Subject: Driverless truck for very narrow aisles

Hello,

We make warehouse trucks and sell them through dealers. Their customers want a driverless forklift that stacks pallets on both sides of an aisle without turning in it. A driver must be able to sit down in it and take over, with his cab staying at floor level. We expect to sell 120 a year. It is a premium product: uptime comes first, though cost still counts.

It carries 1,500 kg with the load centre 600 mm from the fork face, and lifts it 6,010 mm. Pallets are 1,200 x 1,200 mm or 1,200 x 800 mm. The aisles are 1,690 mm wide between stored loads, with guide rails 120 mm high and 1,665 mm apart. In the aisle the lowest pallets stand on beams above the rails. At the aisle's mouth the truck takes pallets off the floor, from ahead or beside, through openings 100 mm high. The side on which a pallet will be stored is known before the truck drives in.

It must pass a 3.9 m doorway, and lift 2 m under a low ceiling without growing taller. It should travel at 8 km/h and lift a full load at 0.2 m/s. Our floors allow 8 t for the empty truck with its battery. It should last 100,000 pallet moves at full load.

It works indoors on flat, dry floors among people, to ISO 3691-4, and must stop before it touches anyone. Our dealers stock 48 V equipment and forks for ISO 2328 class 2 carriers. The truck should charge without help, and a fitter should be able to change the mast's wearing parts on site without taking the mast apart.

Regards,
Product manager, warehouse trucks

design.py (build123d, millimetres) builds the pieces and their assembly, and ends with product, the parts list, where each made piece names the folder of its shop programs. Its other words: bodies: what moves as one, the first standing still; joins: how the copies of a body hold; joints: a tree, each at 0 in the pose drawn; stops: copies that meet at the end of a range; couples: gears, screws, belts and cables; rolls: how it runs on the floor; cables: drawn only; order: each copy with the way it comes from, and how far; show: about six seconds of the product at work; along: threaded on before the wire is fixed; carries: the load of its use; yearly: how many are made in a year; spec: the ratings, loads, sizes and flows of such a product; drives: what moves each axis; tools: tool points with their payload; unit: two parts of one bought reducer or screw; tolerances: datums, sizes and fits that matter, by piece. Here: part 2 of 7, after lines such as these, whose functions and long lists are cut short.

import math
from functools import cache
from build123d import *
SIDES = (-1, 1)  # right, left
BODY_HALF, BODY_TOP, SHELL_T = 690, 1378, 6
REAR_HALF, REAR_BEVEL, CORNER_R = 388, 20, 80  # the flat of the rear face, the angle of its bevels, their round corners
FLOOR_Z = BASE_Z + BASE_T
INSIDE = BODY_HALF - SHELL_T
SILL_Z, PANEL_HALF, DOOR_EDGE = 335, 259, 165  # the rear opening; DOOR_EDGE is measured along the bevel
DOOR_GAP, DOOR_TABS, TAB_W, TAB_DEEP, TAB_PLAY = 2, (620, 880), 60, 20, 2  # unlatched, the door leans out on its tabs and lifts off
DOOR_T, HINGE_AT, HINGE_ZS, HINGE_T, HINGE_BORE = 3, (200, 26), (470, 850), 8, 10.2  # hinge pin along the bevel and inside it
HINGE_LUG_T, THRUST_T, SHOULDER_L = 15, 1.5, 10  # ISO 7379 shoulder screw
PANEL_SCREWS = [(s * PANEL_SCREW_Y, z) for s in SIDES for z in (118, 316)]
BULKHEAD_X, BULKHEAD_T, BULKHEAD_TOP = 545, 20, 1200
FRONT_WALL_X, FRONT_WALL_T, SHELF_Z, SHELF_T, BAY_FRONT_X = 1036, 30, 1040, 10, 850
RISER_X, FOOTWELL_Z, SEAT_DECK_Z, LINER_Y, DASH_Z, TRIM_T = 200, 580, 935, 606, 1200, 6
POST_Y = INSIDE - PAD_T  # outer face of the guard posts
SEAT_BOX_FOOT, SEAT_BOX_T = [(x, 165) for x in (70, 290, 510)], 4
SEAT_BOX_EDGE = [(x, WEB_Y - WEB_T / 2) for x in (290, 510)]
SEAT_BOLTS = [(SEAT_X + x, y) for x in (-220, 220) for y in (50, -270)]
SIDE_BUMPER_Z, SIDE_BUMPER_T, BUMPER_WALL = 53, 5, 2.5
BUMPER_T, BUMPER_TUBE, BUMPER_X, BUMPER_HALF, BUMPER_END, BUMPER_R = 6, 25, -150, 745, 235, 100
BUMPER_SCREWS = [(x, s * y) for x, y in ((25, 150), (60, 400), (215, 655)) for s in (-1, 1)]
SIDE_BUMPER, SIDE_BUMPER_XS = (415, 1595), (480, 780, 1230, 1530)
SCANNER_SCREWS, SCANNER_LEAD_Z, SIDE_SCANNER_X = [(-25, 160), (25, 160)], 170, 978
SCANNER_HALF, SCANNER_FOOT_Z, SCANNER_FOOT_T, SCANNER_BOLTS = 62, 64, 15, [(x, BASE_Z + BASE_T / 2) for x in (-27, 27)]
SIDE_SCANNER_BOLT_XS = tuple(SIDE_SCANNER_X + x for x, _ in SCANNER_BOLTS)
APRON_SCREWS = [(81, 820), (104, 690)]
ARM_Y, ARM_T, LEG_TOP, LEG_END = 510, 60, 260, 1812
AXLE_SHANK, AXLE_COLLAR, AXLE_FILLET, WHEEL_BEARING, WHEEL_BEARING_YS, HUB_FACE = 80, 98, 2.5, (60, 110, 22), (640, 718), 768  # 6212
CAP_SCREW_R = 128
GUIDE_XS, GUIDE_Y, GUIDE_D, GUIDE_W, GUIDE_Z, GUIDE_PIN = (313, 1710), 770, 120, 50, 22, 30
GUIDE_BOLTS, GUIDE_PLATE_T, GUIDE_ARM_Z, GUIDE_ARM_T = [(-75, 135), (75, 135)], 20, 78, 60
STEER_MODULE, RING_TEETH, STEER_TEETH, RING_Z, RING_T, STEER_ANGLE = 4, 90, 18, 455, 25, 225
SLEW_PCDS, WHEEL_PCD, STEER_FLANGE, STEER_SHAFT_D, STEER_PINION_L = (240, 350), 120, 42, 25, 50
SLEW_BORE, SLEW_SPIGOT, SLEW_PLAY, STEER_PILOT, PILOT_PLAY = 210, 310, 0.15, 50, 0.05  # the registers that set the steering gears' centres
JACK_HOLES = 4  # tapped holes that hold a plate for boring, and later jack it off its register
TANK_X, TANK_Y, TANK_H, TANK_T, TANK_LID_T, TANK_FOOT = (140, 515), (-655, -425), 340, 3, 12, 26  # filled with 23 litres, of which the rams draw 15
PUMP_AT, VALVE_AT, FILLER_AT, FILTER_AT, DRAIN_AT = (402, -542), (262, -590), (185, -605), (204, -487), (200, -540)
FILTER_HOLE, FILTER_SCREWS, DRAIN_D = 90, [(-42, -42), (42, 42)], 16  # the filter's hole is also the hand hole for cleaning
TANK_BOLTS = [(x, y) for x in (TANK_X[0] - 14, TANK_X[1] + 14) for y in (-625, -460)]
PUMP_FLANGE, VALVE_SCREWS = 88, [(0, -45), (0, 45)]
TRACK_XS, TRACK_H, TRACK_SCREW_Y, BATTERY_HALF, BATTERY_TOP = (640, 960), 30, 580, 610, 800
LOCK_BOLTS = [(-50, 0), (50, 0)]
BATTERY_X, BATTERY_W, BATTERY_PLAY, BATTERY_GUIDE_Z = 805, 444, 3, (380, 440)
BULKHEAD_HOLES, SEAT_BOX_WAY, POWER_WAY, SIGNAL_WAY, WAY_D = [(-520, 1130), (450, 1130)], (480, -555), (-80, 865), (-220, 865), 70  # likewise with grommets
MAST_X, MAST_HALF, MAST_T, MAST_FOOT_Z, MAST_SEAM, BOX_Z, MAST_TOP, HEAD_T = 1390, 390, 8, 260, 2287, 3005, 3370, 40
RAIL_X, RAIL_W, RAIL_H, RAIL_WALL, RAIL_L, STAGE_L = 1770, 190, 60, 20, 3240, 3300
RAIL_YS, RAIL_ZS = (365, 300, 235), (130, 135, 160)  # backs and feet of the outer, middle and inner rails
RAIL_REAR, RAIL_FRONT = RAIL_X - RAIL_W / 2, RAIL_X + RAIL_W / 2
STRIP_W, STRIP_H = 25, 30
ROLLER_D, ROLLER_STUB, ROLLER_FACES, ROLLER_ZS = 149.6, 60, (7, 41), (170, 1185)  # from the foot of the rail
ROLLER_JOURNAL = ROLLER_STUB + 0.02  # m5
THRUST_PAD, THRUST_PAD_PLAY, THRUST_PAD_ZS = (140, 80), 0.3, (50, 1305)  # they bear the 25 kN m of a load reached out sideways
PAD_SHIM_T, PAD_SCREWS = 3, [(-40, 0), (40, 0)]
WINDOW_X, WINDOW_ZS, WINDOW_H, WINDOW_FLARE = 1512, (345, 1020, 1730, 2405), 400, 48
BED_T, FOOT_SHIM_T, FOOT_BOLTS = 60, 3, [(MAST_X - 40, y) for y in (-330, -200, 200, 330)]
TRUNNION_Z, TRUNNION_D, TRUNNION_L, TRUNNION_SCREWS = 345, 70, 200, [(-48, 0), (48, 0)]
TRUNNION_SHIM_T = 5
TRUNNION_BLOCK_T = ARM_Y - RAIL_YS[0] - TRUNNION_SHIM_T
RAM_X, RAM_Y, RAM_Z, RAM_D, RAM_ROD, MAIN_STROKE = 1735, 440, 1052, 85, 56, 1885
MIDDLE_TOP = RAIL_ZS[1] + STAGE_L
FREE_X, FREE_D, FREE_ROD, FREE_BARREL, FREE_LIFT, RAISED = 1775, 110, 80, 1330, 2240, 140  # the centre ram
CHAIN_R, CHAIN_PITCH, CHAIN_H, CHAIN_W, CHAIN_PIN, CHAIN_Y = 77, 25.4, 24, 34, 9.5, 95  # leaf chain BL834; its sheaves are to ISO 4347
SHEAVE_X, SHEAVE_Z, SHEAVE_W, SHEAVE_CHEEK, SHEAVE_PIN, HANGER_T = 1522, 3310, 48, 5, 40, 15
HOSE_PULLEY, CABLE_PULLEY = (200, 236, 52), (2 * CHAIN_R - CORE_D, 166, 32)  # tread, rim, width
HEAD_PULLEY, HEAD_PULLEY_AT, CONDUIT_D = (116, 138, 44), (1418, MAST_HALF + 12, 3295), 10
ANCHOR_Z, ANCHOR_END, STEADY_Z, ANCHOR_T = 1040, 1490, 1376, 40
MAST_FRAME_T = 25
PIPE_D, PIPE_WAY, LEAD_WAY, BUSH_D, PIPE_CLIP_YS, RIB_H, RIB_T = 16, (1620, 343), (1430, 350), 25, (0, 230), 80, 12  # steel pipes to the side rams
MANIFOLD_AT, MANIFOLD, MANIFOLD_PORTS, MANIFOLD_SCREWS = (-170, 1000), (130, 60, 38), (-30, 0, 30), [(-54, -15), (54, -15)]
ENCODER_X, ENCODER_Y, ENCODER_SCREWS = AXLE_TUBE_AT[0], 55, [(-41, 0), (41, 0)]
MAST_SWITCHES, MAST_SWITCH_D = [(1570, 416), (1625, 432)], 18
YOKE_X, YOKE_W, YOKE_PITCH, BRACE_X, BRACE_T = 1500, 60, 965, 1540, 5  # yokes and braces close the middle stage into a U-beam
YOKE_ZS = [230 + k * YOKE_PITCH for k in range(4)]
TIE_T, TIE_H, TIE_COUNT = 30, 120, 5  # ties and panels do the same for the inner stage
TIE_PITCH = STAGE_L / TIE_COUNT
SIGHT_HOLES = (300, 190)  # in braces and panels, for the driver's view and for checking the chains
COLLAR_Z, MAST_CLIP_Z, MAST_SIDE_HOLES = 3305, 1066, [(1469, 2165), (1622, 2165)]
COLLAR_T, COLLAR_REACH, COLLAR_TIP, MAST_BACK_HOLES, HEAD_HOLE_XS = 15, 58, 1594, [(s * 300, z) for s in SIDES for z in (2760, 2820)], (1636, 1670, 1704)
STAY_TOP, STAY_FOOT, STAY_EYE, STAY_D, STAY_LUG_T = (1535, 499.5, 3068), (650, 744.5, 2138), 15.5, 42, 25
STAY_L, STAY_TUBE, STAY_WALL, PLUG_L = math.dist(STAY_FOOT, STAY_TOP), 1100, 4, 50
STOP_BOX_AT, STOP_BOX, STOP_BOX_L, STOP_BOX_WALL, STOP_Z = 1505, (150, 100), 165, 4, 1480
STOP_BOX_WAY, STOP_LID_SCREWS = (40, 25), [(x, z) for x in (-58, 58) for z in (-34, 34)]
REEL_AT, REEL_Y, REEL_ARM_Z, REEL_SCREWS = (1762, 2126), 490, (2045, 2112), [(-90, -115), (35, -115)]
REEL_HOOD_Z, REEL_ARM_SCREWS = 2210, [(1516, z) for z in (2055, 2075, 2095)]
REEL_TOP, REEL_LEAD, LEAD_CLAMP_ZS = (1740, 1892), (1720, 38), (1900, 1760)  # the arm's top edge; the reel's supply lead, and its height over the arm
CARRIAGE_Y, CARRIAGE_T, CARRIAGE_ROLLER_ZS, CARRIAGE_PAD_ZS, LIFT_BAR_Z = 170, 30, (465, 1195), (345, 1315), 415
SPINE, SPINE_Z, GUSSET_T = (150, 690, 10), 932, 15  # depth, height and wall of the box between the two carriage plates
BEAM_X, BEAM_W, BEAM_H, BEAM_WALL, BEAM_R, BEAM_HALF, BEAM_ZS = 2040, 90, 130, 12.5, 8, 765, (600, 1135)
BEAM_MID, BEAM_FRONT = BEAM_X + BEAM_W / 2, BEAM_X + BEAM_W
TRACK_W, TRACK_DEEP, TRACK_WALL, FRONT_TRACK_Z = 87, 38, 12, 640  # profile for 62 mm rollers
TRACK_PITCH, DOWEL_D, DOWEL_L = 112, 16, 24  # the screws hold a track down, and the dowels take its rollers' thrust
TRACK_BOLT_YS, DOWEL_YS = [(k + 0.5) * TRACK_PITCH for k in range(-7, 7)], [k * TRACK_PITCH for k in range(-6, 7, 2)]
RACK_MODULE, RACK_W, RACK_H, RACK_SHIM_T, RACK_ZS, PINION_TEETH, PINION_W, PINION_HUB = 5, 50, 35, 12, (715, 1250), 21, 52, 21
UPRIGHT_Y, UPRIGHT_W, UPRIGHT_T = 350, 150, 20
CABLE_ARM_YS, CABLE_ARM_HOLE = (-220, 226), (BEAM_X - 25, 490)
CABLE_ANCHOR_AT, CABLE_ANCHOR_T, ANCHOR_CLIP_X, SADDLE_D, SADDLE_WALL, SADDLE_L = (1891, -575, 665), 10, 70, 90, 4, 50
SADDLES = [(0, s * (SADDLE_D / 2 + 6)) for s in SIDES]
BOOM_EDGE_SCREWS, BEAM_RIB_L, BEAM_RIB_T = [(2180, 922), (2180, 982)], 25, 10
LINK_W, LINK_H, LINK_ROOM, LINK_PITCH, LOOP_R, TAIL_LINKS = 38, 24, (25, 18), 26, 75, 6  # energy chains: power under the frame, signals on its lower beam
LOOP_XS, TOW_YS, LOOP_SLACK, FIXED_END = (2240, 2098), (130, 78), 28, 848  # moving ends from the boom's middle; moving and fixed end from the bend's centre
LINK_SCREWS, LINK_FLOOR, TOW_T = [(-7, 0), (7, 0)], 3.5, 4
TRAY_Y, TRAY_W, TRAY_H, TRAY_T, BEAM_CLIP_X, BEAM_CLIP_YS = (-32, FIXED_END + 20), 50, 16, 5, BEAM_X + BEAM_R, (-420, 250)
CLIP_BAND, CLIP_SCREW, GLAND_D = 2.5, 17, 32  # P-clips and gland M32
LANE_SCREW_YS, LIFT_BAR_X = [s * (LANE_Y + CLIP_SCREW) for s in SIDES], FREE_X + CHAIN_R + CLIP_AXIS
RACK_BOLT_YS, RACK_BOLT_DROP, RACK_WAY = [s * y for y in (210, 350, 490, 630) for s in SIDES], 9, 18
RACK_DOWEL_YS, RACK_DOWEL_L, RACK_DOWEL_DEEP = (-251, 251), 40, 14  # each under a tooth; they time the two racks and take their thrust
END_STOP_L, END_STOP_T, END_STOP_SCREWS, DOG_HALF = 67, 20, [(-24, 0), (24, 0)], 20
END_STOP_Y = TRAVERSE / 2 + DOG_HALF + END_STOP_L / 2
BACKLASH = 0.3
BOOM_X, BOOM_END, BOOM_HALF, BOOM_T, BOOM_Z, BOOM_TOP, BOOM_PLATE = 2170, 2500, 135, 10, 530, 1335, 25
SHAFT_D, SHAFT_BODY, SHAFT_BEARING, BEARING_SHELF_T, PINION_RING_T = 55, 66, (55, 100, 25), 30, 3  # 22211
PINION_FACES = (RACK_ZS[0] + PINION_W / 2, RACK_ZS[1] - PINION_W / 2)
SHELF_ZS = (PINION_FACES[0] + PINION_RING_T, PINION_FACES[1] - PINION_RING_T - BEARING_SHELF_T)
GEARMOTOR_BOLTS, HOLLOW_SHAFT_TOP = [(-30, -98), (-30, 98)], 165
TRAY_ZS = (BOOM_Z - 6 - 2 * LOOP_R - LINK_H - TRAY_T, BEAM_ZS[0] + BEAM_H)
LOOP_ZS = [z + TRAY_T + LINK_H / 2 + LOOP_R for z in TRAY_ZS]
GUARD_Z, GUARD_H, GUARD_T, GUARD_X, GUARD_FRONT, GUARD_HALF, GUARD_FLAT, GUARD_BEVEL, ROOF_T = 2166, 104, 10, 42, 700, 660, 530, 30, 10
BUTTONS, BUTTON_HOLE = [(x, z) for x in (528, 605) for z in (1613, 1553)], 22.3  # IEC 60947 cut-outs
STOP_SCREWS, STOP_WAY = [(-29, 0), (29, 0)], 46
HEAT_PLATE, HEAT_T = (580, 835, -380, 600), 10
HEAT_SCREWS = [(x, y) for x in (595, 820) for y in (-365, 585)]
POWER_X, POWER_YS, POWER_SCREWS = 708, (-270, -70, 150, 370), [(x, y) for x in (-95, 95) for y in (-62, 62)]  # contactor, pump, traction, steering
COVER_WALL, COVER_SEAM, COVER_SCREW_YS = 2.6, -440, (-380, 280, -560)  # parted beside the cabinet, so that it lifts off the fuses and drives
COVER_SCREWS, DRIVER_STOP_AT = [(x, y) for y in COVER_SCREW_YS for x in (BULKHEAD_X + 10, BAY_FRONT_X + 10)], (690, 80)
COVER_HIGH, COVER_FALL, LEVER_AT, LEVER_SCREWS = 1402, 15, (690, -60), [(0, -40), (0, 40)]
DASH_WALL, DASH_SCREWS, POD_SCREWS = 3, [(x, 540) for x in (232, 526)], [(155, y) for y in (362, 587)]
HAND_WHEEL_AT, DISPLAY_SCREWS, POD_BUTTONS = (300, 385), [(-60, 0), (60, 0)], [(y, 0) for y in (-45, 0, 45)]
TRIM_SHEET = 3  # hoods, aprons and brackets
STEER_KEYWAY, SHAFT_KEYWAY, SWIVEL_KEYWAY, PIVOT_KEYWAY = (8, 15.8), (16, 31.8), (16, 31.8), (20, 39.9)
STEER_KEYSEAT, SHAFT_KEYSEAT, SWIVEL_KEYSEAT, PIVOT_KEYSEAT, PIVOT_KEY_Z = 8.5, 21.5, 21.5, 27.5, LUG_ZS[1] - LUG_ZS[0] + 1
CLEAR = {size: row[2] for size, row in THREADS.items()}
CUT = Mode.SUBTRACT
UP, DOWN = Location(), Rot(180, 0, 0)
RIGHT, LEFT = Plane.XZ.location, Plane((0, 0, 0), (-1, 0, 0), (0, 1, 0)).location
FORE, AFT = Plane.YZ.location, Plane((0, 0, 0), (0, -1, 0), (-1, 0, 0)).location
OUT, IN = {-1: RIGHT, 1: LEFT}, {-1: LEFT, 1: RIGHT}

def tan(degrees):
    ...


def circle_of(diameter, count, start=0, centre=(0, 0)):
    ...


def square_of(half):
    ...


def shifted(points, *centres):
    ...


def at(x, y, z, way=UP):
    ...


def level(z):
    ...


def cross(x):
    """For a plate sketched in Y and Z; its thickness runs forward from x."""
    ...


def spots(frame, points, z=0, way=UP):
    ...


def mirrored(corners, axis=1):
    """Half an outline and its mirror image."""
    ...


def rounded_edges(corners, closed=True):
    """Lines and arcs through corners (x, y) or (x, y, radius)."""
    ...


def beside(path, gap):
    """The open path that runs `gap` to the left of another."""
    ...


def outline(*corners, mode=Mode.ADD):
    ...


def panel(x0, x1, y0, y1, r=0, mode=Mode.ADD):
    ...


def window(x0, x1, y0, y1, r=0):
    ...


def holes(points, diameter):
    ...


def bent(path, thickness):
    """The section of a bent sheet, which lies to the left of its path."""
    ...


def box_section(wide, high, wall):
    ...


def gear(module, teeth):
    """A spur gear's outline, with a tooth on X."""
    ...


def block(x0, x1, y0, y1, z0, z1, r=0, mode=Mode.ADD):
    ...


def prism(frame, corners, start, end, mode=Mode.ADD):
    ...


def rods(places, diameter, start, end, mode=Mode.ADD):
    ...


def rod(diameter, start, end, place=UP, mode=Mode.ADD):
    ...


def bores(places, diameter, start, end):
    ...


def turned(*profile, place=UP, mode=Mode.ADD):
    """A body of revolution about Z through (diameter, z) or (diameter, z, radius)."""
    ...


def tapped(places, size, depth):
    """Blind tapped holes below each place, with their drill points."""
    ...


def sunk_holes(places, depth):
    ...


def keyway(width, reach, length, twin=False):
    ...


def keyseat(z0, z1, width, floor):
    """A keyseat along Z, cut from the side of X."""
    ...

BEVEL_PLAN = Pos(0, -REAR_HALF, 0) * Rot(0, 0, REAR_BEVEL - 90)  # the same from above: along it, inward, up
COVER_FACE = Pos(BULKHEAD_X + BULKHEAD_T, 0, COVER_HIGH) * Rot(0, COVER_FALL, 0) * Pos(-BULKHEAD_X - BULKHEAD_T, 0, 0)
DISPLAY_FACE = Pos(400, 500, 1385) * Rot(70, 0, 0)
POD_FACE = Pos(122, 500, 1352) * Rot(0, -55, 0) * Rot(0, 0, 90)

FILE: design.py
def make_hinge_lug():
    face = SHELL_T - HINGE_AT[1]
    with BuildPart() as part:
        with BuildSketch():
            outline((-20, face), (35, face), (14, 14, 10), (-14, 14, 10))
            Circle(4, mode=CUT)
        extrude(amount=HINGE_LUG_T)
    return part.part


def make_service_panel():
    with BuildPart() as part:
        with BuildSketch():
            panel(DOOR_GAP - PANEL_HALF, PANEL_HALF - DOOR_GAP, FLOOR_Z + DOOR_GAP, SILL_Z, 3)
            holes(PANEL_SCREWS, CLEAR[6])
            holes(SCANNER_SCREWS, CLEAR[5])
            holes([(0, SCANNER_LEAD_Z)], 14)  # cable way
        extrude(amount=SHELL_T)
    return part.part


def make_scanner_hood():
    with BuildPart() as part:
        with BuildSketch():
            bent([(56, 150), (56, 192, 7), (-56, 192, 7), (-56, 150)], TRIM_SHEET)
        extrude(amount=95)
    return part.part


def make_scanner_plate():
    with BuildPart() as part:
        with BuildSketch():
            panel(-SCANNER_HALF, SCANNER_HALF, SCANNER_FOOT_Z, 197, 6)
            holes(SCANNER_BOLTS, CLEAR[8])
            holes(SCANNER_SCREWS, CLEAR[5])
            holes([(0, SCANNER_LEAD_Z)], 14)
        extrude(amount=SHELL_T)
    return part.part


def make_scanner_foot():
    """Stands a scanner clear of the battery door."""
    with BuildPart() as part:
        with BuildSketch():
            panel(8 - SCANNER_HALF, SCANNER_HALF - 8, SCANNER_FOOT_Z, FLOOR_Z - 4, 4)
            holes(SCANNER_BOLTS, CLEAR[8])
        extrude(amount=SCANNER_FOOT_T)
    return part.part


def bumper_path():
    return mirrored([(BUMPER_END, BUMPER_HALF), (BUMPER_X + (BUMPER_HALF - 430) * tan(REAR_BEVEL), BUMPER_HALF, BUMPER_R), (BUMPER_X, 430, BUMPER_R)])


def make_bumper_plate():
    with BuildPart() as part:
        with BuildSketch():
            outline(*beside(bumper_path(), BUMPER_TUBE / 2), *mirrored([(BUMPER_END, -640), (195, -640, 10), (100, -650, 30), (85, -400, 30), (45, -250, 30)]))
            holes(BUMPER_SCREWS, CLEAR[8])
        extrude(amount=BUMPER_T)
    return part.part


def make_bumper_rail():
    with BuildPart() as part:
        with BuildSketch(Plane((BUMPER_END, BUMPER_HALF, 0), z_dir=(-1, 0, 0))):
            Circle(BUMPER_TUBE / 2)
            Circle(BUMPER_TUBE / 2 - BUMPER_WALL, mode=CUT)
        sweep(path=Wire(rounded_edges(bumper_path(), False)))
    return part.part


def make_side_bumper():
    with BuildPart() as part:
        with BuildSketch():
            panel(0, 45, 0, 45)
            window(SIDE_BUMPER_T, 45, SIDE_BUMPER_T, 45)
        extrude(amount=SIDE_BUMPER[1] - SIDE_BUMPER[0])
        places = {abs(x - end) for x in SIDE_BUMPER_XS + SIDE_SCANNER_BOLT_XS for end in SIDE_BUMPER}  # from either end: one piece serves both sides
        bores([at(0, 27, z, FORE) for z in sorted(places)], CLEAR[8], -1, 6)
    return part.part


# Load wheels and guide rollers
def make_stub_axle():
    """Z runs outward from the wheel arm's outer face, against which the inner bolt draws its shoulder."""
    seat, end = WHEEL_BEARING_YS[0] - ARM_Y - ARM_T, WHEEL_BEARING_YS[1] + WHEEL_BEARING[2] - ARM_Y - ARM_T - 1
    shank, journal = AXLE_SHANK - 0.08, WHEEL_BEARING[0]
    with BuildPart() as part:
        turned((0, 1 - ARM_T), (shank - 2, 1 - ARM_T), (shank, 2 - ARM_T), (shank, 0, AXLE_FILLET), (AXLE_COLLAR - 2, 0), (AXLE_COLLAR, 1), (AXLE_COLLAR, seat - 30), (74, seat - 10), (74, seat),
               (journal, seat), (journal, end - 1), (journal - 2, end), (0, end))
        tapped([level(end)], 16, 32)
        tapped([at(0, 0, 1 - ARM_T, DOWN)], 20, 40)
    return part.part


def washer(outer, inner, thickness):
    with BuildPart() as part:
        with BuildSketch():
            Circle(outer / 2)
            Circle(inner / 2, mode=CUT)
        extrude(amount=thickness)
    return part.part


def make_axle_washer():
    return washer(76, CLEAR[16], 8)


def make_bearing_spacer():
    with BuildPart() as part:
        long = WHEEL_BEARING_YS[1] - WHEEL_BEARING_YS[0] - WHEEL_BEARING[2]
        turned((62.5, 0), (74, 0), (74, long), (62.5, long), (60.5, long - 1), (60.5, 1))
    return part.part


def make_wheel_cap():
    with BuildPart() as part:
        with BuildSketch():
            Circle(142)
            for k in range(5):
                SlotArc(CenterArc((0, 0), 85, 73 + 72 * k, 34), 30, mode=CUT)
            holes(circle_of(2 * CAP_SCREW_R, 5, 54), CLEAR[5])
        extrude(amount=3)
    return part.part


def make_guide_plate():
    with BuildPart() as part:
        with BuildSketch():
            panel(-100, 100, GUIDE_ARM_Z - 2, 166, 8)
            holes(GUIDE_BOLTS, CLEAR[16])
        extrude(amount=GUIDE_PLATE_T)
    return part.part


def make_guide_arm():
    back = GUIDE_Y - BODY_HALF - GUIDE_PLATE_T
    with BuildPart() as part:
        with BuildSketch():
            outline((-45, back), (-40, -40, 36), (40, -40, 36), (45, back))
            Circle(GUIDE_PIN / 2, mode=CUT)
        extrude(amount=GUIDE_ARM_T)
    return part.part

def make_guide_pin():
    """Z runs up from the roller's underside."""
    top, shank = GUIDE_ARM_Z + GUIDE_ARM_T - GUIDE_Z - 1, GUIDE_PIN - 0.04
    with BuildPart() as part:
        turned((0, -2), (40, -2), (42, -1), (42, 4), (shank, 4), (shank, top - 1), (shank - 2, top), (0, top))
        tapped([level(top)], 12, 24)
    return part.part


def make_pin_washer():
    return washer(54, CLEAR[12], 6)


def make_pinion_washer():
    return washer(36, CLEAR[8], 4)


# Steering
def make_ring_gear():
    with BuildPart() as part:
        with BuildSketch():
            gear(STEER_MODULE, RING_TEETH)
            Circle(SLEW_BORE / 2, mode=CUT)
            holes(circle_of(SLEW_PCDS[0], 8, 22.5), CLEAR[12])
            holes(circle_of(SLEW_PCDS[0], JACK_HOLES), 10)
        extrude(amount=RING_T)
    return part.part


def make_steering_pinion():
    with BuildPart() as part:
        with BuildSketch():
            gear(STEER_MODULE, STEER_TEETH)
        extrude(amount=RING_T + 1)
        rod(45, RING_T + 1, STEER_PINION_L)
        bores([UP], STEER_SHAFT_D, 0, STEER_PINION_L)
        keyway(*STEER_KEYWAY, STEER_PINION_L)
    return part.part


# Oil tank, battery bed and seat box
def make_tank_floor():
    with BuildPart() as part:
        with BuildSketch():
            panel(TANK_X[0] - TANK_FOOT, TANK_X[1] + TANK_FOOT, *TANK_Y, 16)
            holes(TANK_BOLTS, CLEAR[10])
            holes([DRAIN_AT], DRAIN_D)
        extrude(amount=TRIM_T)
    return part.part


def make_tank_wall():
    x, y = (TANK_X[1] - TANK_X[0]) / 2 - 2, (TANK_Y[1] - TANK_Y[0]) / 2 - 2
    with BuildPart() as part:
        with BuildSketch():
            bent([(TANK_T - x, -y), (x, -y, 7), (x, y)], TANK_T)
        extrude(amount=TANK_H)
    return part.part


def make_tank_lid():
    with BuildPart() as part:
        with BuildSketch():
            panel(*TANK_X, *TANK_Y, 6)
            holes([PUMP_AT], 120)
            holes([FILLER_AT], 40)
            holes([FILTER_AT], FILTER_HOLE)
            holes(shifted(FILTER_SCREWS, FILTER_AT), 8)
            holes(shifted(square_of(PUMP_FLANGE), PUMP_AT), 10)
            holes(shifted(VALVE_SCREWS, VALVE_AT), 8)
            holes(circle_of(54, 2, 90, FILLER_AT), 5)
        extrude(amount=TANK_LID_T)
    return part.part


def make_battery_lock():
    with BuildPart() as part:
        with BuildSketch():
            panel(-80, 80, -25, 25, 5)
            holes(LOCK_BOLTS, CLEAR[12])
        extrude(amount=60)
    return part.part


def battery_guide(thickness):
    with BuildPart() as part:
        with BuildSketch():
            panel(-BATTERY_HALF, BATTERY_HALF, *BATTERY_GUIDE_Z, 10)
        extrude(amount=thickness)
    return part.part


def make_rear_battery_guide():
    return battery_guide(BATTERY_X - BATTERY_W / 2 - BATTERY_PLAY - BULKHEAD_X - BULKHEAD_T)


def make_front_battery_guide():
    return battery_guide(FRONT_WALL_X - BATTERY_X - BATTERY_W / 2 - BATTERY_PLAY)


def make_heat_plate():
    with BuildPart() as part:
        with BuildSketch():
            panel(*HEAT_PLATE, 8)
            holes(HEAT_SCREWS, CLEAR[8])
            holes(shifted(POWER_SCREWS, *[(POWER_X, y) for y in POWER_YS]), 6)
        extrude(amount=HEAT_T)
    return part.part


SEAT_BOX_PATH = [(190, FOOTWELL_Z + SEAT_BOX_T), (145, FOOTWELL_Z + SEAT_BOX_T, 5), (95, SEAT_DECK_Z, 9), (-POST_Y + 4, SEAT_DECK_Z)]
APRON_X = DOOR_T + 2


def make_seat_box():
    with BuildPart() as part:
        with BuildSketch(Plane.YZ.offset(APRON_X + 3)):
            bent(SEAT_BOX_PATH, SEAT_BOX_T)
        extrude(amount=BULKHEAD_X - APRON_X - 5)
        prism(UP, [(0, 6 - REAR_HALF), (APRON_X + 3, 6 - REAR_HALF), (120, -POST_Y), (0, -POST_Y)], 900, 1000, CUT)
        bores(SEAT_BOX_FOOT, CLEAR[6], FOOTWELL_Z, FOOTWELL_Z + SEAT_BOX_T)
        bores(SEAT_BOX_EDGE, CLEAR[6], SEAT_DECK_Z - SEAT_BOX_T, SEAT_DECK_Z)
        bores(SEAT_BOLTS, CLEAR[8], SEAT_DECK_Z - SEAT_BOX_T, SEAT_DECK_Z)
        bores([SEAT_BOX_WAY], WAY_D, SEAT_DECK_Z - SEAT_BOX_T, SEAT_DECK_Z)  # cable way
    return part.part


def make_seat_apron():
    tip = BEVEL_PLAN * Pos(85, 0)
    with BuildPart() as part:
        with BuildSketch(Plane.XY.offset(620)):
            bent(beside([(0, 150), (0, -REAR_HALF, 2.5 * SHELL_T), (tip.position.X, tip.position.Y)], APRON_X), TRIM_SHEET)
        extrude(amount=SEAT_DECK_Z - 620)
        prism(FORE, [(140, 620), (95, SEAT_DECK_Z, 12), (60, SEAT_DECK_Z), (60, 1000), (200, 1000), (200, 620)], 0, 20, CUT)
        prism(FORE, [(200, 600), (200, 625), (130, 625), (-183, 762, 900), (10 - REAR_HALF, 872), (-600, 872), (-600, 600)], 0, 60, CUT)
        bores(spots(cross(APRON_X), APRON_SCREWS), 5, 0, TRIM_SHEET)
    return part.part


def cover_body(inset):
    """The top cover's outside, or with an inset its inside."""
    rear, front, end, draft = BULKHEAD_X + BULKHEAD_T + 4, BAY_FRONT_X - 2, INSIDE - 10, tan(4)
    low, high = BULKHEAD_TOP - 10, COVER_HIGH + 10
    with BuildPart() as part:
        prism(RIGHT, [(rear + inset, low), (front - inset, low), (front - inset - draft * (high - low), high), (rear + inset + draft * (high - low), high)], -INSIDE, INSIDE)
        prism(FORE, mirrored([(end - inset, low), (end - inset - draft * (high - low), high)], 0), 0, 1000, Mode.INTERSECT)
        split(bisect_by=Plane(COVER_FACE).offset(-inset), keep=Keep.BOTTOM)
        fillet([e for e in part.edges() if e.center().Z > low + 1], 25 - inset)
    return part.part


def cover_length(y0, y1, root):
    """A length of the formed cover, with its flange."""
    with BuildPart() as part:
        add(cover_body(0))
        block(BULKHEAD_X, BAY_FRONT_X + BULKHEAD_T, 1 - INSIDE, INSIDE - 1, BULKHEAD_TOP, BULKHEAD_TOP + COVER_WALL)
        flange = part.faces().filter_by(Axis.Z).sort_by(Axis.Z)[-1]
        fillet(flange.inner_wires()[0].edges(), root)
        add(cover_body(COVER_WALL), mode=CUT)
        block(0, FRONT_WALL_X, y0, y1, BULKHEAD_TOP, COVER_HIGH + 10, mode=Mode.INTERSECT)
        bores(COVER_SCREWS, CLEAR[6], BULKHEAD_TOP, BULKHEAD_TOP + COVER_WALL)
    return part.part


def make_top_cover():
    with BuildPart() as part:
        add(cover_length(COVER_SEAM, INSIDE, 2))
        bores(spots(COVER_FACE, shifted(LEVER_SCREWS, LEVER_AT)), CLEAR[5], -5, 1)
        bores(spots(COVER_FACE, [LEVER_AT]), 20, -5, 1)
        bores(spots(COVER_FACE, shifted(STOP_SCREWS, DRIVER_STOP_AT)), CLEAR[4], -5, 1)
        bores(spots(COVER_FACE, [DRIVER_STOP_AT]), STOP_WAY, -5, 1)
    return part.part


def make_cover_end():
    return cover_length(-INSIDE, COVER_SEAM - DOOR_GAP, 1)


def hood(x0, x1, y0, y1, top, facet, screws):
    """A console housing with one slanted facet, open below, with a screw boss at each end."""
    def body(inset):
        with BuildPart() as solid:
            block(x0 + inset, x1 - inset, y0 + inset, y1 - inset, DASH_Z, top - inset)
            split(bisect_by=Plane(facet).offset(-inset), keep=Keep.BOTTOM)
            fillet([e for e in solid.edges() if e.center().Z > DASH_Z + 1], 16 - inset)
        return solid.part
    outside, room = body(0), body(DASH_WALL)
    with BuildPart() as part:
        add(outside)
        add(room, mode=CUT)
        rods(screws, 30, DASH_Z, DASH_Z + 20)
        bores(screws, 3.8, DASH_Z, DASH_Z + 20)
    return part.part


def make_dash():
    with BuildPart() as part:
        add(hood(215, 543, 470, 604, 1465, DISPLAY_FACE, DASH_SCREWS))
        bores(spots(DISPLAY_FACE, DISPLAY_SCREWS), CLEAR[4], -5, 1)
        bores([DISPLAY_FACE], 24, -5, 1)
    return part.part


def make_switch_pod():
    with BuildPart() as part:
        add(hood(102, 208, 345, 604, 1392, POD_FACE, POD_SCREWS))
        bores(spots(POD_FACE, POD_BUTTONS), BUTTON_HOLE, -5, 1)
    return part.part


# Mast
def channel(wide, deep, wall):
    panel(-wide / 2, wide / 2, 0, deep)
    window(wall - wide / 2, wide / 2 - wall, wall, deep)


def make_outer_rail():
    with BuildPart() as part:
        with BuildSketch():
            channel(RAIL_W, RAIL_H, RAIL_WALL)
        extrude(amount=RAIL_L)
    return part.part


def make_stage_rail():
    with BuildPart() as part:
        with BuildSketch():
            channel(RAIL_W, RAIL_H, RAIL_WALL)
        extrude(amount=STAGE_L)
        bores([at(0, 0, z, LEFT) for z in ROLLER_ZS], ROLLER_STUB, 0, RAIL_WALL)
        sunk_holes([at(x, RAIL_WALL, z, LEFT) for x, _ in PAD_SCREWS for z in THRUST_PAD_ZS], RAIL_WALL)
    return part.part


def make_rail_flange():
    with BuildPart() as part:
        block(-STRIP_W / 2, STRIP_W / 2, -STRIP_H / 2, STRIP_H / 2, 0, RAIL_L)
    return part.part


def mast_side(low, high):
    with BuildPart() as part:
        with BuildSketch():
            panel(MAST_X + MAST_T, RAIL_REAR, low, high)
            for z in [z for z in WINDOW_ZS if low < z < high]:
                outline((RAIL_REAR, z), (RAIL_REAR, z + WINDOW_H), (WINDOW_X, z + WINDOW_H - WINDOW_FLARE, 25), (WINDOW_X, z + WINDOW_FLARE, 25), mode=CUT)
        extrude(amount=MAST_T)
    return part.part


def make_lower_mast_side():
    with BuildPart() as part:
        add(mast_side(MAST_FOOT_Z, MAST_SEAM - 0.7))
        bores(MAST_SIDE_HOLES, CLEAR[8], 0, MAST_T)
    return part.part


def make_upper_mast_side():
    return mast_side(MAST_SEAM + 0.7, BOX_Z)


def make_mast_back():
    half = 285
    with BuildPart() as part:
        with BuildSketch():
            panel(-MAST_HALF, MAST_HALF, MAST_FOOT_Z, BOX_Z)
            outline(*mirrored([(half, BOX_Z), (half, 2480, 60), (210, 2385, 30)], 0), mode=CUT)
            outline(*mirrored([(215, 2207, 30), (half, 2126, 60), (half, 1170, 60), (215, 1090, 30)], 0), mode=CUT)
            outline(*mirrored([(215, 930, 30), (half, 850, 60), (half, 480, 60), (215, 400, 30)], 0), mode=CUT)
            holes([(y, MAST_CLIP_Z) for y in LANE_SCREW_YS], 5)
            holes(shifted(MANIFOLD_SCREWS, MANIFOLD_AT), 8)
            holes(MAST_BACK_HOLES, CLEAR[8])
        extrude(amount=MAST_T)
    return part.part


def make_top_box():
    with BuildPart() as part:
        with BuildSketch():
            bent(mirrored([(RAIL_REAR, MAST_HALF), (MAST_X, MAST_HALF, 20)]), MAST_T)
        extrude(amount=MAST_TOP - BOX_Z)
        for s in SIDES:
            prism(cross(MAST_X), [(s * 135, 200, 20), (s * 338, 200, 20), (s * 316, 80, 16), (s * 150, 80, 16)], 0, MAST_T, CUT)
    return part.part


def make_mast_foot():
    with BuildPart() as part:
        with BuildSketch():
            outline(*mirrored([(MAST_X, MAST_HALF), (MAST_X - 75, MAST_HALF, 15)]))
            holes(FOOT_BOLTS, CLEAR[20])
        extrude(amount=20)
    return part.part


def make_outer_head():
    with BuildPart() as part:
        with BuildSketch():
            outline(*mirrored([(1318, 400, 20), (1350, 465, 20), (1660, 465, 40), (1690, 502, 30), (1797, 502, 60), (1797, RAIL_YS[0] - 12), (RAIL_REAR - 2, RAIL_YS[0] - 12), (RAIL_REAR - 2, RAIL_YS[1] + 5), (1480, RAIL_YS[1] + 5, 30),
                               (MAST_X + MAST_T, 130, 30)]))
            holes(MAST_SWITCHES, MAST_SWITCH_D)
            holes([(RAM_X, s * RAM_Y) for s in SIDES], RAM_D + 3)
        extrude(amount=HEAD_T)
    return part.part


def make_trunnion_block():
    with BuildPart() as part:
        with BuildSketch():
            panel(RAIL_REAR + STRIP_W, RAIL_FRONT - STRIP_W, TRUNNION_Z - 70, TRUNNION_Z + 105)
            holes([(RAIL_X, TRUNNION_Z)], TRUNNION_D)
        extrude(amount=TRUNNION_BLOCK_T)
    return part.part


def pin(diameter, length, thread, ends=2):
    with BuildPart() as part:
        turned((0, 0), (diameter - 2, 0), (diameter, 1), (diameter, length - 1), (diameter - 2, length), (0, length))
        tapped([level(length), DOWN][:ends], thread, 2 * thread)
    return part.part


def make_trunnion_pin():
    return pin(TRUNNION_D - 0.08, TRUNNION_L, 8, 1)


def make_trunnion_shim():
    """Chosen to fill the gap beside the block, so that the wheel arm takes the rail's side thrust."""
    return washer(120, TRUNNION_D + 0.5, TRUNNION_SHIM_T)


def make_trunnion_cap():
    with BuildPart() as part:
        with BuildSketch():
            Circle(62)
            holes(TRUNNION_SCREWS, CLEAR[10])
            Circle(CLEAR[8] / 2, mode=CUT)
        extrude(amount=6)
    return part.part


def make_ram_bracket():
    with BuildPart() as part:
        with BuildSketch():
            outline((RAIL_REAR + STRIP_W, 0), (RAIL_FRONT - STRIP_W, 0), (RAIL_FRONT - STRIP_W, STRIP_H), (1780, 122, 30), (RAIL_REAR + STRIP_W, 122, 10))
            holes([(RAM_X, RAM_Y - RAIL_YS[0])], CLEAR[16])
        extrude(amount=ANCHOR_T)
    return part.part


def make_ram_post():
    with BuildPart() as part:
        block(-7.5, 7.5, -50, 50, 0, RAM_Z - ANCHOR_T - TRUNNION_Z - 105)
    return part.part


def make_ram_collar():
    rear, front, tip, box = RAM_X - COLLAR_REACH, RAM_X + COLLAR_REACH, RAM_Y - RAIL_YS[0] + COLLAR_REACH, MAST_HALF - RAIL_YS[0]
    with BuildPart() as part:
        with BuildSketch():
            outline((RAIL_REAR + STRIP_W, 0), (front, 0), (front, tip, 45), (rear, tip, 45), (rear, 65, 15), (COLLAR_TIP, box + 12), (COLLAR_TIP, box), (RAIL_REAR, box), (RAIL_REAR, STRIP_H), (RAIL_REAR + STRIP_W, STRIP_H))
            holes([(RAM_X, RAM_Y - RAIL_YS[0])], RAM_D + 1.5)
        extrude(amount=COLLAR_T)
        bores([at(RAM_X, tip, COLLAR_T / 2, LEFT)], 8, -20, 0)
    return part.part


def rail_tie():
    """A U round the middle stage, whose legs end on the outer rails."""
    inside, leg_edge = MAST_HALF - MAST_T, RAIL_YS[0] - RAIL_H
    outline(*mirrored([(MAST_X + MAST_T, inside), (RAIL_REAR, inside), (RAIL_REAR, leg_edge), (ANCHOR_END, leg_edge, 55)]))
    window(MAST_X - 20, MAST_X + 38, -32, 32, 10)  # way for the hose and cores


def make_anchor_beam():
    with BuildPart() as part:
        with BuildSketch():
            rail_tie()
            holes([(SHEAVE_X - CHAIN_R, s * CHAIN_Y) for s in SIDES], CLEAR[20])
            holes(mirrored([PIPE_WAY, LEAD_WAY]), BUSH_D)
        extrude(amount=ANCHOR_T)
    return part.part


def make_mast_frame():
    with BuildPart() as part:
        with BuildSketch():
            rail_tie()
            with Locations(*mirrored([(SHEAVE_X - CHAIN_R, CHAIN_Y)])):
                RectangleRounded(42, 70, 10, mode=CUT)  # ways for the chains
        extrude(amount=MAST_FRAME_T)
    return part.part


def make_anchor_rib():
    with BuildPart() as part:
        with BuildSketch():
            panel(MAST_T - MAST_HALF, MAST_HALF - MAST_T, ANCHOR_Z - ANCHOR_T - RIB_H, ANCHOR_Z - ANCHOR_T)
        extrude(amount=RIB_T)
        tapped([at(-y, ANCHOR_Z - ANCHOR_T - RIB_H, RIB_T / 2, RIGHT) for y in PIPE_CLIP_YS], 5, 12)
    return part.part


def make_stay_boss():
    with BuildPart() as part:
        long = STAY_TOP[1] - STAY_EYE - MAST_HALF
        rod(60, 0, long)
        tapped([level(long)], 20, 36)
    return part.part


def make_lug_boss():
    return washer(45, 20, STAY_FOOT[1] - STAY_EYE - GUARD_HALF - STAY_LUG_T)


def make_stay_tube():
    with BuildPart() as part:
        rod(STAY_D, 0, STAY_TUBE)
        bores([UP], STAY_D - 2 * STAY_WALL, 0, STAY_TUBE)
        bores([at(0, 0, 60, FORE)], 4, 0, STAY_D)  # vent
    return part.part


def make_stay_plug():
    with BuildPart() as part:
        turned((20, 0), (STAY_D - 6, 0), (STAY_D, 3), (STAY_D, PLUG_L), (STAY_D - 8.4, PLUG_L), (STAY_D - 8.4, PLUG_L + 9), (STAY_D - 10.4, PLUG_L + 10), (20, PLUG_L + 10))
    return part.part


def make_pulley_stub():
    with BuildPart() as part:
        top = HEAD_PULLEY_AT[1] - MAST_HALF + HEAD_PULLEY[2] + 0.5
        seat, journal = HEAD_PULLEY_AT[1] - MAST_HALF, SHEAVE_PIN - 0.05
        turned((0, 0), (52, 0), (56, 2), (56, seat), (journal, seat), (journal, top - 1), (journal - 2, top), (0, top))
        tapped([level(top)], 12, 24)
    return part.part


BOX_WAY = at(STOP_BOX_WAY[0], -STOP_BOX[1] / 2, STOP_BOX_WAY[1], RIGHT)


def make_stop_box():
    with BuildPart() as part:
        with BuildSketch():
            box_section(*STOP_BOX, STOP_BOX_WALL)
        extrude(amount=STOP_BOX_L)
        bores([BOX_WAY], 14, -5, 1)  # cable way
    return part.part


def make_stop_box_lid():
    with BuildPart() as part:
        with BuildSketch():
            RectangleRounded(*STOP_BOX, 2 * STOP_BOX_WALL)
            Circle(STOP_WAY / 2, mode=CUT)
            holes(STOP_SCREWS + STOP_LID_SCREWS, 4)
        extrude(amount=5)
    return part.part


def make_stop_plate():
    with BuildPart() as part:
        with BuildSketch():
            Circle(36)
            Circle(BUTTON_HOLE / 2, mode=CUT)
            holes(STOP_SCREWS, CLEAR[4])
        extrude(amount=2)
    return part.part


def make_reel_arm():
    (low, high), (rear, front), strap = REEL_ARM_Z, REEL_TOP, REEL_LEAD[0] + CLIP_SCREW
    with BuildPart() as part:
        with BuildSketch():
            outline((1502, low, 6), (1640, low, 20), (1650, 1985, 20), (front, 1985, 15), (front, REEL_HOOD_Z, 15), (rear, REEL_HOOD_Z, 5), (rear, high, 30), (1502, high, 6))
            panel(strap - 15, strap + 15, LEAD_CLAMP_ZS[1] - 25, low, 6)
            holes([(strap, z) for z in LEAD_CLAMP_ZS], 6)
            holes(shifted(REEL_SCREWS, REEL_AT), 8)
            holes(REEL_ARM_SCREWS, 5)
        extrude(amount=10)
    return part.part


def make_reel_hood():
    """Roofs the reel's base and ends short of the drum, from which the cable leaves upward above 1.6 m of lift."""
    with BuildPart() as part:
        with BuildSketch():
            panel(REEL_TOP[0], REEL_TOP[1] - 12, -REEL_Y - 15, 2 - REEL_Y, 3)
            panel(RAM_X + 55, REEL_TOP[1] - 12, -REEL_Y - 15, -RAM_Y, 3)
        extrude(amount=TRIM_T)
    return part.part


def make_reel_standoff():
    with BuildPart() as part:
        with BuildSketch():
            Rectangle(REEL_Y - RAIL_YS[0] - STRIP_H, REEL_ARM_Z[1] - REEL_ARM_Z[0])
        extrude(amount=12)
    return part.part


def make_middle_head():
    inner, half = RAIL_YS[1] - RAIL_WALL + 1, 480
    with BuildPart() as part:
        with BuildSketch():
            outline(*mirrored([(1485, 200, 200), (1528, 440, 30), (1570, half, 30), (1780, half, 35), (1780, inner), (RAIL_REAR + RAIL_WALL - 1, inner), (RAIL_REAR + RAIL_WALL - 1, RAIL_YS[2] + 4), (RAIL_REAR - TIE_T - 7, RAIL_YS[2] + 4, 10)]))
            holes([(RAM_X, s * RAM_Y) for s in SIDES], CLEAR[16])
        extrude(amount=HEAD_T)
        tapped([at(x, s * half, HEAD_T / 2, OUT[s]) for x in HEAD_HOLE_XS for s in SIDES], 12, 18)  # for the lugs by which the stages are hoisted in
    return part.part


def make_yoke():
    with BuildPart() as part:
        with BuildSketch():
            outline(*mirrored([(YOKE_X, RAIL_YS[1], 50), (RAIL_REAR, RAIL_YS[1]), (RAIL_REAR, RAIL_YS[2] + 6), (YOKE_X + YOKE_W, RAIL_YS[2] + 6, 50)]))
        extrude(amount=HEAD_T)
    return part.part


def make_stage_brace():
    """Carries the side load from yoke to yoke in shear."""
    half = RAIL_YS[1] - 10
    with BuildPart() as part:
        with BuildSketch():
            bent(mirrored([(RAIL_REAR, half), (BRACE_X, half, 3 * BRACE_T)]), BRACE_T)
        extrude(amount=YOKE_PITCH - HEAD_T)
        bores([at(BRACE_X, 0, (YOKE_PITCH - HEAD_T) / 2, FORE)], SIGHT_HOLES[0], -2 * BRACE_T, 2 * BRACE_T)
    return part.part


def make_sheave_hanger():
    """Stands between the top yoke and the middle head."""
    top, foot = MIDDLE_TOP - SHEAVE_Z, YOKE_ZS[-1] + HEAD_T - SHEAVE_Z
    with BuildPart() as part:
        with BuildSketch():
            outline((-30, top), (-44, 0, 100), (-16, foot), (32, foot), (48, 0, 100), (48, top))
            Circle(SHEAVE_PIN / 2, mode=CUT)
        extrude(amount=HANGER_T)
    return part.part


def pulley(tread, rim, wide, bore=SHEAVE_PIN + 0.4):
    """A flanged wheel about its middle."""
    face, cheek = wide / 2, wide / 2 - SHEAVE_CHEEK
    with BuildPart() as part:
        turned(*mirrored([(bore, face - 1), (bore + 2, face), (rim - 2, face), (rim, face - 1), (rim, cheek), (tread, cheek)]))
    return part.part


def make_hose_pulley():
    """The middle head lies close over its rim and keeps the lines on."""
    return pulley(*HOSE_PULLEY)


def make_cable_pulley():
    return pulley(*CABLE_PULLEY)


def make_head_pulley():
    return pulley(*HEAD_PULLEY)


MAIN_PIN_HALF, FREE_PIN_HALF = CHAIN_Y + SHEAVE_W / 2 + 0.5 + HANGER_T, CHAIN_Y + SHEAVE_W / 2 + 0.2
INNER_HANGER_Y = 2 * CHAIN_Y - MAIN_PIN_HALF


def make_main_sheave_pin():
    return pin(SHEAVE_PIN - 0.05, 2 * MAIN_PIN_HALF, 12)


def make_crosshead_pin():
    return pin(SHEAVE_PIN - 0.05, 2 * FREE_PIN_HALF, 12)


def make_pulley_spacer():
    with BuildPart() as part:
        rod(50, 0, INNER_HANGER_Y - HOSE_PULLEY[2] / 2 - 1)
        bores([UP], SHEAVE_PIN + 0.4, 0, INNER_HANGER_Y)
    return part.part


def make_inner_foot():
    with BuildPart() as part:
        with BuildSketch():
            outline(*mirrored([(SHEAVE_X + CHAIN_R - 29, CHAIN_Y + 35, 15), (RAIL_REAR - TIE_T, RAIL_YS[2]), (RAIL_FRONT, RAIL_YS[2])]))
            holes([(SHEAVE_X + CHAIN_R, s * CHAIN_Y) for s in SIDES], CLEAR[20])
            holes([(FREE_X, 0)], CLEAR[16])
        extrude(amount=ANCHOR_T)
    return part.part

def make_ram_steady():
    """Welded along the second tie."""
    with BuildPart() as part:
        with BuildSketch():
            outline(*mirrored([(RAIL_REAR, 132), (1730, 132, 15), (1730, 78, 10), (FREE_X + 42, 78, 15)]))
            holes([(FREE_X, 0)], FREE_D + 3)
            holes([(FREE_X - CHAIN_R, y) for y in (-CHAIN_Y, 0, CHAIN_Y)], CLEAR[20])
        extrude(amount=ANCHOR_T)
    return part.part


def make_inner_tie():
    half = RAIL_YS[2] - 10
    with BuildPart() as part:
        with BuildSketch():
            panel(-half, half, 0, TIE_H)
        extrude(amount=TIE_T)
        tapped([at(y, TIE_H / 2, TIE_T) for y in LANE_SCREW_YS], 5, 12)
    return part.part


def make_inner_panel():
    """Carries the side load from tie to tie in shear."""
    half, high = RAIL_YS[2] - 30, TIE_PITCH - TIE_H
    with BuildPart() as part:
        with BuildSketch():
            panel(-half, half, 0, high)
            holes([(0, high / 2)], SIGHT_HOLES[1])
        extrude(amount=BRACE_T)
    return part.part


# Carriage and traverse frame
def make_carriage_plate():
    low, high, frame_top = CARRIAGE_PAD_ZS[0] - THRUST_PAD[1] / 2, CARRIAGE_PAD_ZS[1] + THRUST_PAD[1] / 2, BEAM_ZS[1] + BEAM_H
    rear = RAIL_X - THRUST_PAD[0] / 2
    with BuildPart() as part:
        with BuildSketch():
            outline((rear, low, 10), (1885, low, 60), (BEAM_X, BEAM_ZS[0] - 25, 60), (BEAM_X, frame_top), (BEAM_X - 20, frame_top + 20, 20), (1880, high, 60), (rear, high, 10))
            window(1770, 1860, 600, 1060, 44)
            holes([(RAIL_X, z) for z in CARRIAGE_ROLLER_ZS], ROLLER_STUB)
            holes([(BEAM_X - SPINE[0] / 2, SPINE_Z - SPINE[1] / 2 + 25)], CLEAR[12])  # vent and drain
        extrude(amount=CARRIAGE_T)
        screws = shifted(PAD_SCREWS, *[(RAIL_X, z) for z in CARRIAGE_PAD_ZS])
        sunk_holes(spots(UP, screws, CARRIAGE_T) + spots(UP, screws, 0, DOWN), CARRIAGE_T)  # from either face: one piece serves both sides
    return part.part


def make_spine_half():
    """Two make a box, which shares a pad's thrust between both plates, and the load's twist between the rollers of both sides."""
    deep, high, wall = SPINE
    with BuildPart() as part:
        with BuildSketch():
            bent([(0, -high / 2), (deep / 2, -high / 2, 2.5 * wall), (deep / 2, high / 2, 2.5 * wall), (0, high / 2)], wall)
        extrude(amount=CARRIAGE_Y - CARRIAGE_T, both=True)
    return part.part


def make_frame_gusset():
    """Props a beam's overhang from the carriage plate."""
    rear, back, near = RAIL_FRONT + 20, BEAM_X - UPRIGHT_T, UPRIGHT_Y - UPRIGHT_W / 2
    with BuildPart() as part:
        with BuildSketch():
            outline((rear, CARRIAGE_Y), (BEAM_X, CARRIAGE_Y), (BEAM_X, near), (back, near), (back, near + UPRIGHT_W - 15), (back - 15, near + UPRIGHT_W - 15), (rear, CARRIAGE_Y + 15))
        extrude(amount=GUSSET_T / 2, both=True)
    return part.part


THRUST_PAD_T = RAIL_YS[0] - RAIL_YS[1] - RAIL_WALL - THRUST_PAD_PLAY - PAD_SHIM_T
PAD_SECTION = mirrored([(THRUST_PAD[1] / 2, 0), (THRUST_PAD[1] / 2, THRUST_PAD_T - 3), (THRUST_PAD[1] / 2 - 3, THRUST_PAD_T)], 0)


def make_thrust_pad():
    """Slides on the bare, greased web of the next rail. Its screws are reached from inside the raised mast, and it then slides out along the channel."""
    with BuildPart() as part:
        with BuildSketch(Plane.YZ):
            outline(*PAD_SECTION)
        extrude(amount=THRUST_PAD[0] / 2, both=True)
        bores(PAD_SCREWS, 12, 0, THRUST_PAD_T)
    return part.part


def make_pad_shim():
    """Chosen from 1 to 6 thick to set its pad's play at the rail's tightest place, and changed as the pad wears."""
    with BuildPart() as part:
        with BuildSketch():
            RectangleRounded(*THRUST_PAD, 5)
            holes(PAD_SCREWS, CLEAR[12])
        extrude(amount=PAD_SHIM_T)
    return part.part


def make_roller_stub():
    """Welded in before its roller is pressed on; Z runs out from the face that carries it."""
    (collar, end), spigot, journal = ROLLER_FACES, ROLLER_STUB - 0.1, ROLLER_JOURNAL
    with BuildPart() as part:
        turned((0, -RAIL_WALL), (spigot - 10, -RAIL_WALL), (spigot, 5 - RAIL_WALL), (spigot, 0), (80, 0), (80, collar), (journal, collar), (journal, end - 1), (journal - 2, end), (0, end))
    return part.part


def make_lift_bar():
    half = CARRIAGE_Y - CARRIAGE_T
    with BuildPart() as part:
        with BuildSketch():
            outline(*mirrored([(LIFT_BAR_X, 42, 10), (FREE_X + 48, 62, 10), (FREE_X + 48, half), (1925, half), (ENCODER_X + 20, ENCODER_Y + 20, 20)]))
            holes([(FREE_X + CHAIN_R, s * CHAIN_Y) for s in SIDES], CLEAR[20])
        extrude(amount=ANCHOR_T)
        tapped([at(ENCODER_X, s * ENCODER_Y, 0, DOWN) for s in SIDES], 4, 10)  # for the encoders' wires
        tapped([at(LIFT_BAR_X, -CLIP_SCREW, ANCHOR_T / 2, AFT)], 5, 12)
    return part.part


def make_traverse_beam():
    with BuildPart() as part:
        with BuildSketch():
            RectangleRounded(BEAM_W, BEAM_H, BEAM_R)
            Rectangle(BEAM_W - 2 * BEAM_WALL, BEAM_H - 2 * BEAM_WALL, mode=CUT)
        extrude(amount=BEAM_HALF, both=True)
        screws, dowels = ([at(0, RACK_ZS[0] - RACK_BOLT_DROP - BEAM_ZS[0] - BEAM_H / 2, y, FORE) for y in ys] for ys in (RACK_BOLT_YS, RACK_DOWEL_YS))
        bores(screws, CLEAR[10], 0, BEAM_W)
        bores(dowels, DOWEL_D, 0, BEAM_W)
        bores(screws + dowels, RACK_WAY, -BEAM_W, 0)  # ways for the screws' heads and the dowels
        for diameter, ys in ((12, TRACK_BOLT_YS), (DOWEL_D, DOWEL_YS)):
            bores([at(0, 0, y, LEFT) for y in ys], diameter, -BEAM_H, BEAM_H)
            bores([at(0, FRONT_TRACK_Z - BEAM_ZS[0] - BEAM_H / 2, y, FORE) for y in ys], diameter, 0, BEAM_W)
        bores([at(x, 0, s * END_STOP_Y, LEFT) for s in SIDES for x, _ in END_STOP_SCREWS], 10, -BEAM_H, 0)
        bores([at(BEAM_CLIP_X + CLIP_SCREW - BEAM_MID, 0, -y, LEFT) for y in BEAM_CLIP_YS], 5, 0, BEAM_H)
    return part.part


def make_beam_rib():
    with BuildPart() as part:
        with BuildSketch():
            Rectangle(BEAM_W - 2 * BEAM_WALL, BEAM_RIB_L)
        extrude(amount=BEAM_RIB_T)
    return part.part


def make_track():
    """Its flanges are hardened; it is screwed and dowelled on bare metal, and can be changed."""
    with BuildPart() as part:
        with BuildSketch():
            channel(TRACK_W, TRACK_DEEP, TRACK_WALL)
        extrude(amount=BEAM_HALF, both=True)
        sunk_holes([at(0, TRACK_WALL, y, LEFT) for y in TRACK_BOLT_YS], TRACK_WALL)
        bores([at(0, 0, y, LEFT) for y in DOWEL_YS], DOWEL_D, 0, TRACK_WALL)
    return part.part


def make_end_stop():
    with BuildPart() as part:
        with BuildSketch():
            RectangleRounded(BEAM_W - 6, END_STOP_L, 3)
            holes(END_STOP_SCREWS, CLEAR[10])
        extrude(amount=END_STOP_T)
    return part.part


def make_frame_upright():
    with BuildPart() as part:
        with BuildSketch():
            panel(-UPRIGHT_W / 2, UPRIGHT_W / 2, BEAM_ZS[0], BEAM_ZS[1] + BEAM_H, 10)
            window(-25, 25, BEAM_ZS[0] + 220, BEAM_ZS[1] - 50, 24)
            holes([(0, z - RACK_BOLT_DROP) for z in RACK_ZS], RACK_WAY)
        extrude(amount=UPRIGHT_T)
    return part.part


def make_cable_arm():
    rear, top, seat, tip = BEAM_X - 50, BEAM_ZS[0] + 50, TRAY_ZS[0], LOOP_XS[0] + TRAY_W / 2
    with BuildPart() as part:
        with BuildSketch():
            outline((rear, top), (rear, 455, 30), (2150, seat - 35, 30), (tip, seat - 35, 10), (tip, seat), (2185, seat, 10), (BEAM_X, 480, 20), (BEAM_X, top))
            holes([CABLE_ARM_HOLE], 26)
        extrude(amount=6)
    return part.part


def make_cable_tray():
    """The trough of an energy chain; Z runs from the centre of the chain's bend."""
    with BuildPart() as part:
        with BuildSketch(Plane.XY.offset(TRAY_Y[0])):
            channel(TRAY_W, TRAY_H, TRAY_T)
        extrude(amount=TRAY_Y[1] - TRAY_Y[0])
        bores([at(x, 0, FIXED_END, LEFT) for x, _ in LINK_SCREWS], 5, 0, TRAY_T)
    return part.part


def make_tow_arm():
    """Carries the signal chain's moving end behind the boom."""
    low, face, (screw_x, screw_z) = LOOP_ZS[1] + LOOP_R - LINK_H / 2 - TOW_T, BOOM_HALF + TOW_T, BOOM_EDGE_SCREWS[1]
    rear = LOOP_XS[1] - LINK_W / 2
    with BuildPart() as part:
        with BuildSketch(Plane.YZ.offset(rear)):
            bent([(TOW_YS[1] - 9, low), (face, low, 9), (face, screw_z + 13)], TOW_T)
        extrude(amount=screw_x + 13 - rear)
        prism(RIGHT, [(BEAM_FRONT + 15, low), (BEAM_FRONT + 15, low + 24, 5), (BOOM_END, low + 24), (BOOM_END, low)], -face, 0, CUT)
        bores(spots(RIGHT, BOOM_EDGE_SCREWS), CLEAR[5], -face, 0)
        bores(shifted(LINK_SCREWS, (LOOP_XS[1], TOW_YS[1])), 5, low, low + TOW_T)
    return part.part


def make_cable_anchor():
    """Takes the reel's pull; its origin lies between the two saddles."""
    root, reach = BEAM_X - CABLE_ANCHOR_AT[0], SADDLES[1][1] + SADDLE_D / 2
    with BuildPart() as part:
        with BuildSketch():
            outline(*mirrored([(root, 40), (SADDLE_D / 2, reach, 40), (-SADDLE_D / 2, reach, 40)]))
            holes([(ANCHOR_CLIP_X, -CLIP_SCREW)], 5)
        extrude(amount=CABLE_ANCHOR_T)
    return part.part


def make_cable_saddle():
    """The cable lies on the upper one below the reel, and on the lower one above it."""
    return washer(SADDLE_D, SADDLE_D - 2 * SADDLE_WALL, SADDLE_L)


def make_rack_shim():
    """Slid in behind the rack to bring it into mesh, and chosen to set the backlash."""
    with BuildPart() as part:
        with BuildSketch():
            Rectangle(2 * END_STOP_Y, 30)
            holes([(y, 0) for y in RACK_BOLT_YS], CLEAR[10])
            holes([(y, 0) for y in RACK_DOWEL_YS], DOWEL_D)
        extrude(amount=RACK_SHIM_T)
    return part.part


RACK_GAPS = 96


def make_rack():
    """Its pitch line lies on Z and its teeth point along X."""
    pitch = math.pi * RACK_MODULE
    half = lambda x: (pitch + BACKLASH) / 4 + x * tan(20)
    with BuildPart() as part:
        block(RACK_MODULE - RACK_H, RACK_MODULE, -RACK_W / 2, RACK_W / 2, -BEAM_HALF, BEAM_HALF)
        with BuildSketch(Plane.XZ):
            with GridLocations(0, pitch, 1, RACK_GAPS):
                outline(*mirrored([(x, half(x)) for x in (RACK_MODULE, -1.25 * RACK_MODULE)]))
        extrude(amount=RACK_W, both=True, mode=CUT)
        tapped([at(RACK_MODULE - RACK_H, -RACK_BOLT_DROP, y, AFT) for y in RACK_BOLT_YS], 10, 13)
        bores([at(RACK_MODULE - RACK_H, -RACK_BOLT_DROP, y, FORE) for y in RACK_DOWEL_YS], DOWEL_D, 0, RACK_DOWEL_DEEP + 1)
    return part.part


def make_traverse_pinion():
    with BuildPart() as part:
        with BuildSketch():
            gear(RACK_MODULE, PINION_TEETH)
        extrude(amount=PINION_W)
        rod(84, PINION_W, PINION_W + PINION_HUB)
        bores([UP], SHAFT_D, 0, PINION_W + PINION_HUB)
        keyway(*SHAFT_KEYWAY, PINION_W + PINION_HUB, twin=True)
    return part.part


PINION_ZS = (PINION_FACES[0] - PINION_W - PINION_HUB, PINION_FACES[1] + PINION_W + PINION_HUB)
SHAFT_L, KEY_END, KEY_L = PINION_ZS[1] - PINION_ZS[0] - 2, 1, 70
SHAFT_KEYSEATS = [(KEY_END - SHAFT_KEYWAY[0] / 2, KEY_END + KEY_L), (SHAFT_L - KEY_END - KEY_L, SHAFT_L - KEY_END + SHAFT_KEYWAY[0] / 2)]  # two keys at each end, opposite each other
GEARMOTOR_Z = SHELF_ZS[0] + BEARING_SHELF_T


def make_traverse_shaft():
    """Ties the two pinions against the load's 12 kN m. Z runs down from its top; each end bolt clamps pinion and inner ring against the body."""
    top, journal = PINION_ZS[1] - 1, SHAFT_D - 0.02
    upper, lower = top - SHELF_ZS[1] - BEARING_SHELF_T + SHAFT_BEARING[2], top - GEARMOTOR_Z - HOLLOW_SHAFT_TOP
    with BuildPart() as part:
        turned((0, 0), (journal - 2, 0), (journal, 1), (journal, upper), (SHAFT_BODY - 1, upper), (SHAFT_BODY, upper + 0.5), (SHAFT_BODY, lower - 0.5), (SHAFT_BODY - 1, lower), (journal, lower),
               (journal, SHAFT_L - 1), (journal - 2, SHAFT_L), (0, SHAFT_L))
        tapped([level(SHAFT_L), DOWN], 16, 32)
        for z0, z1 in SHAFT_KEYSEATS:
            for floor in (SHAFT_KEYSEAT, -SHAFT_KEYSEAT - SHAFT_KEYWAY[0]):
                keyseat(z0, z1, SHAFT_KEYWAY[0], floor)
    return part.part
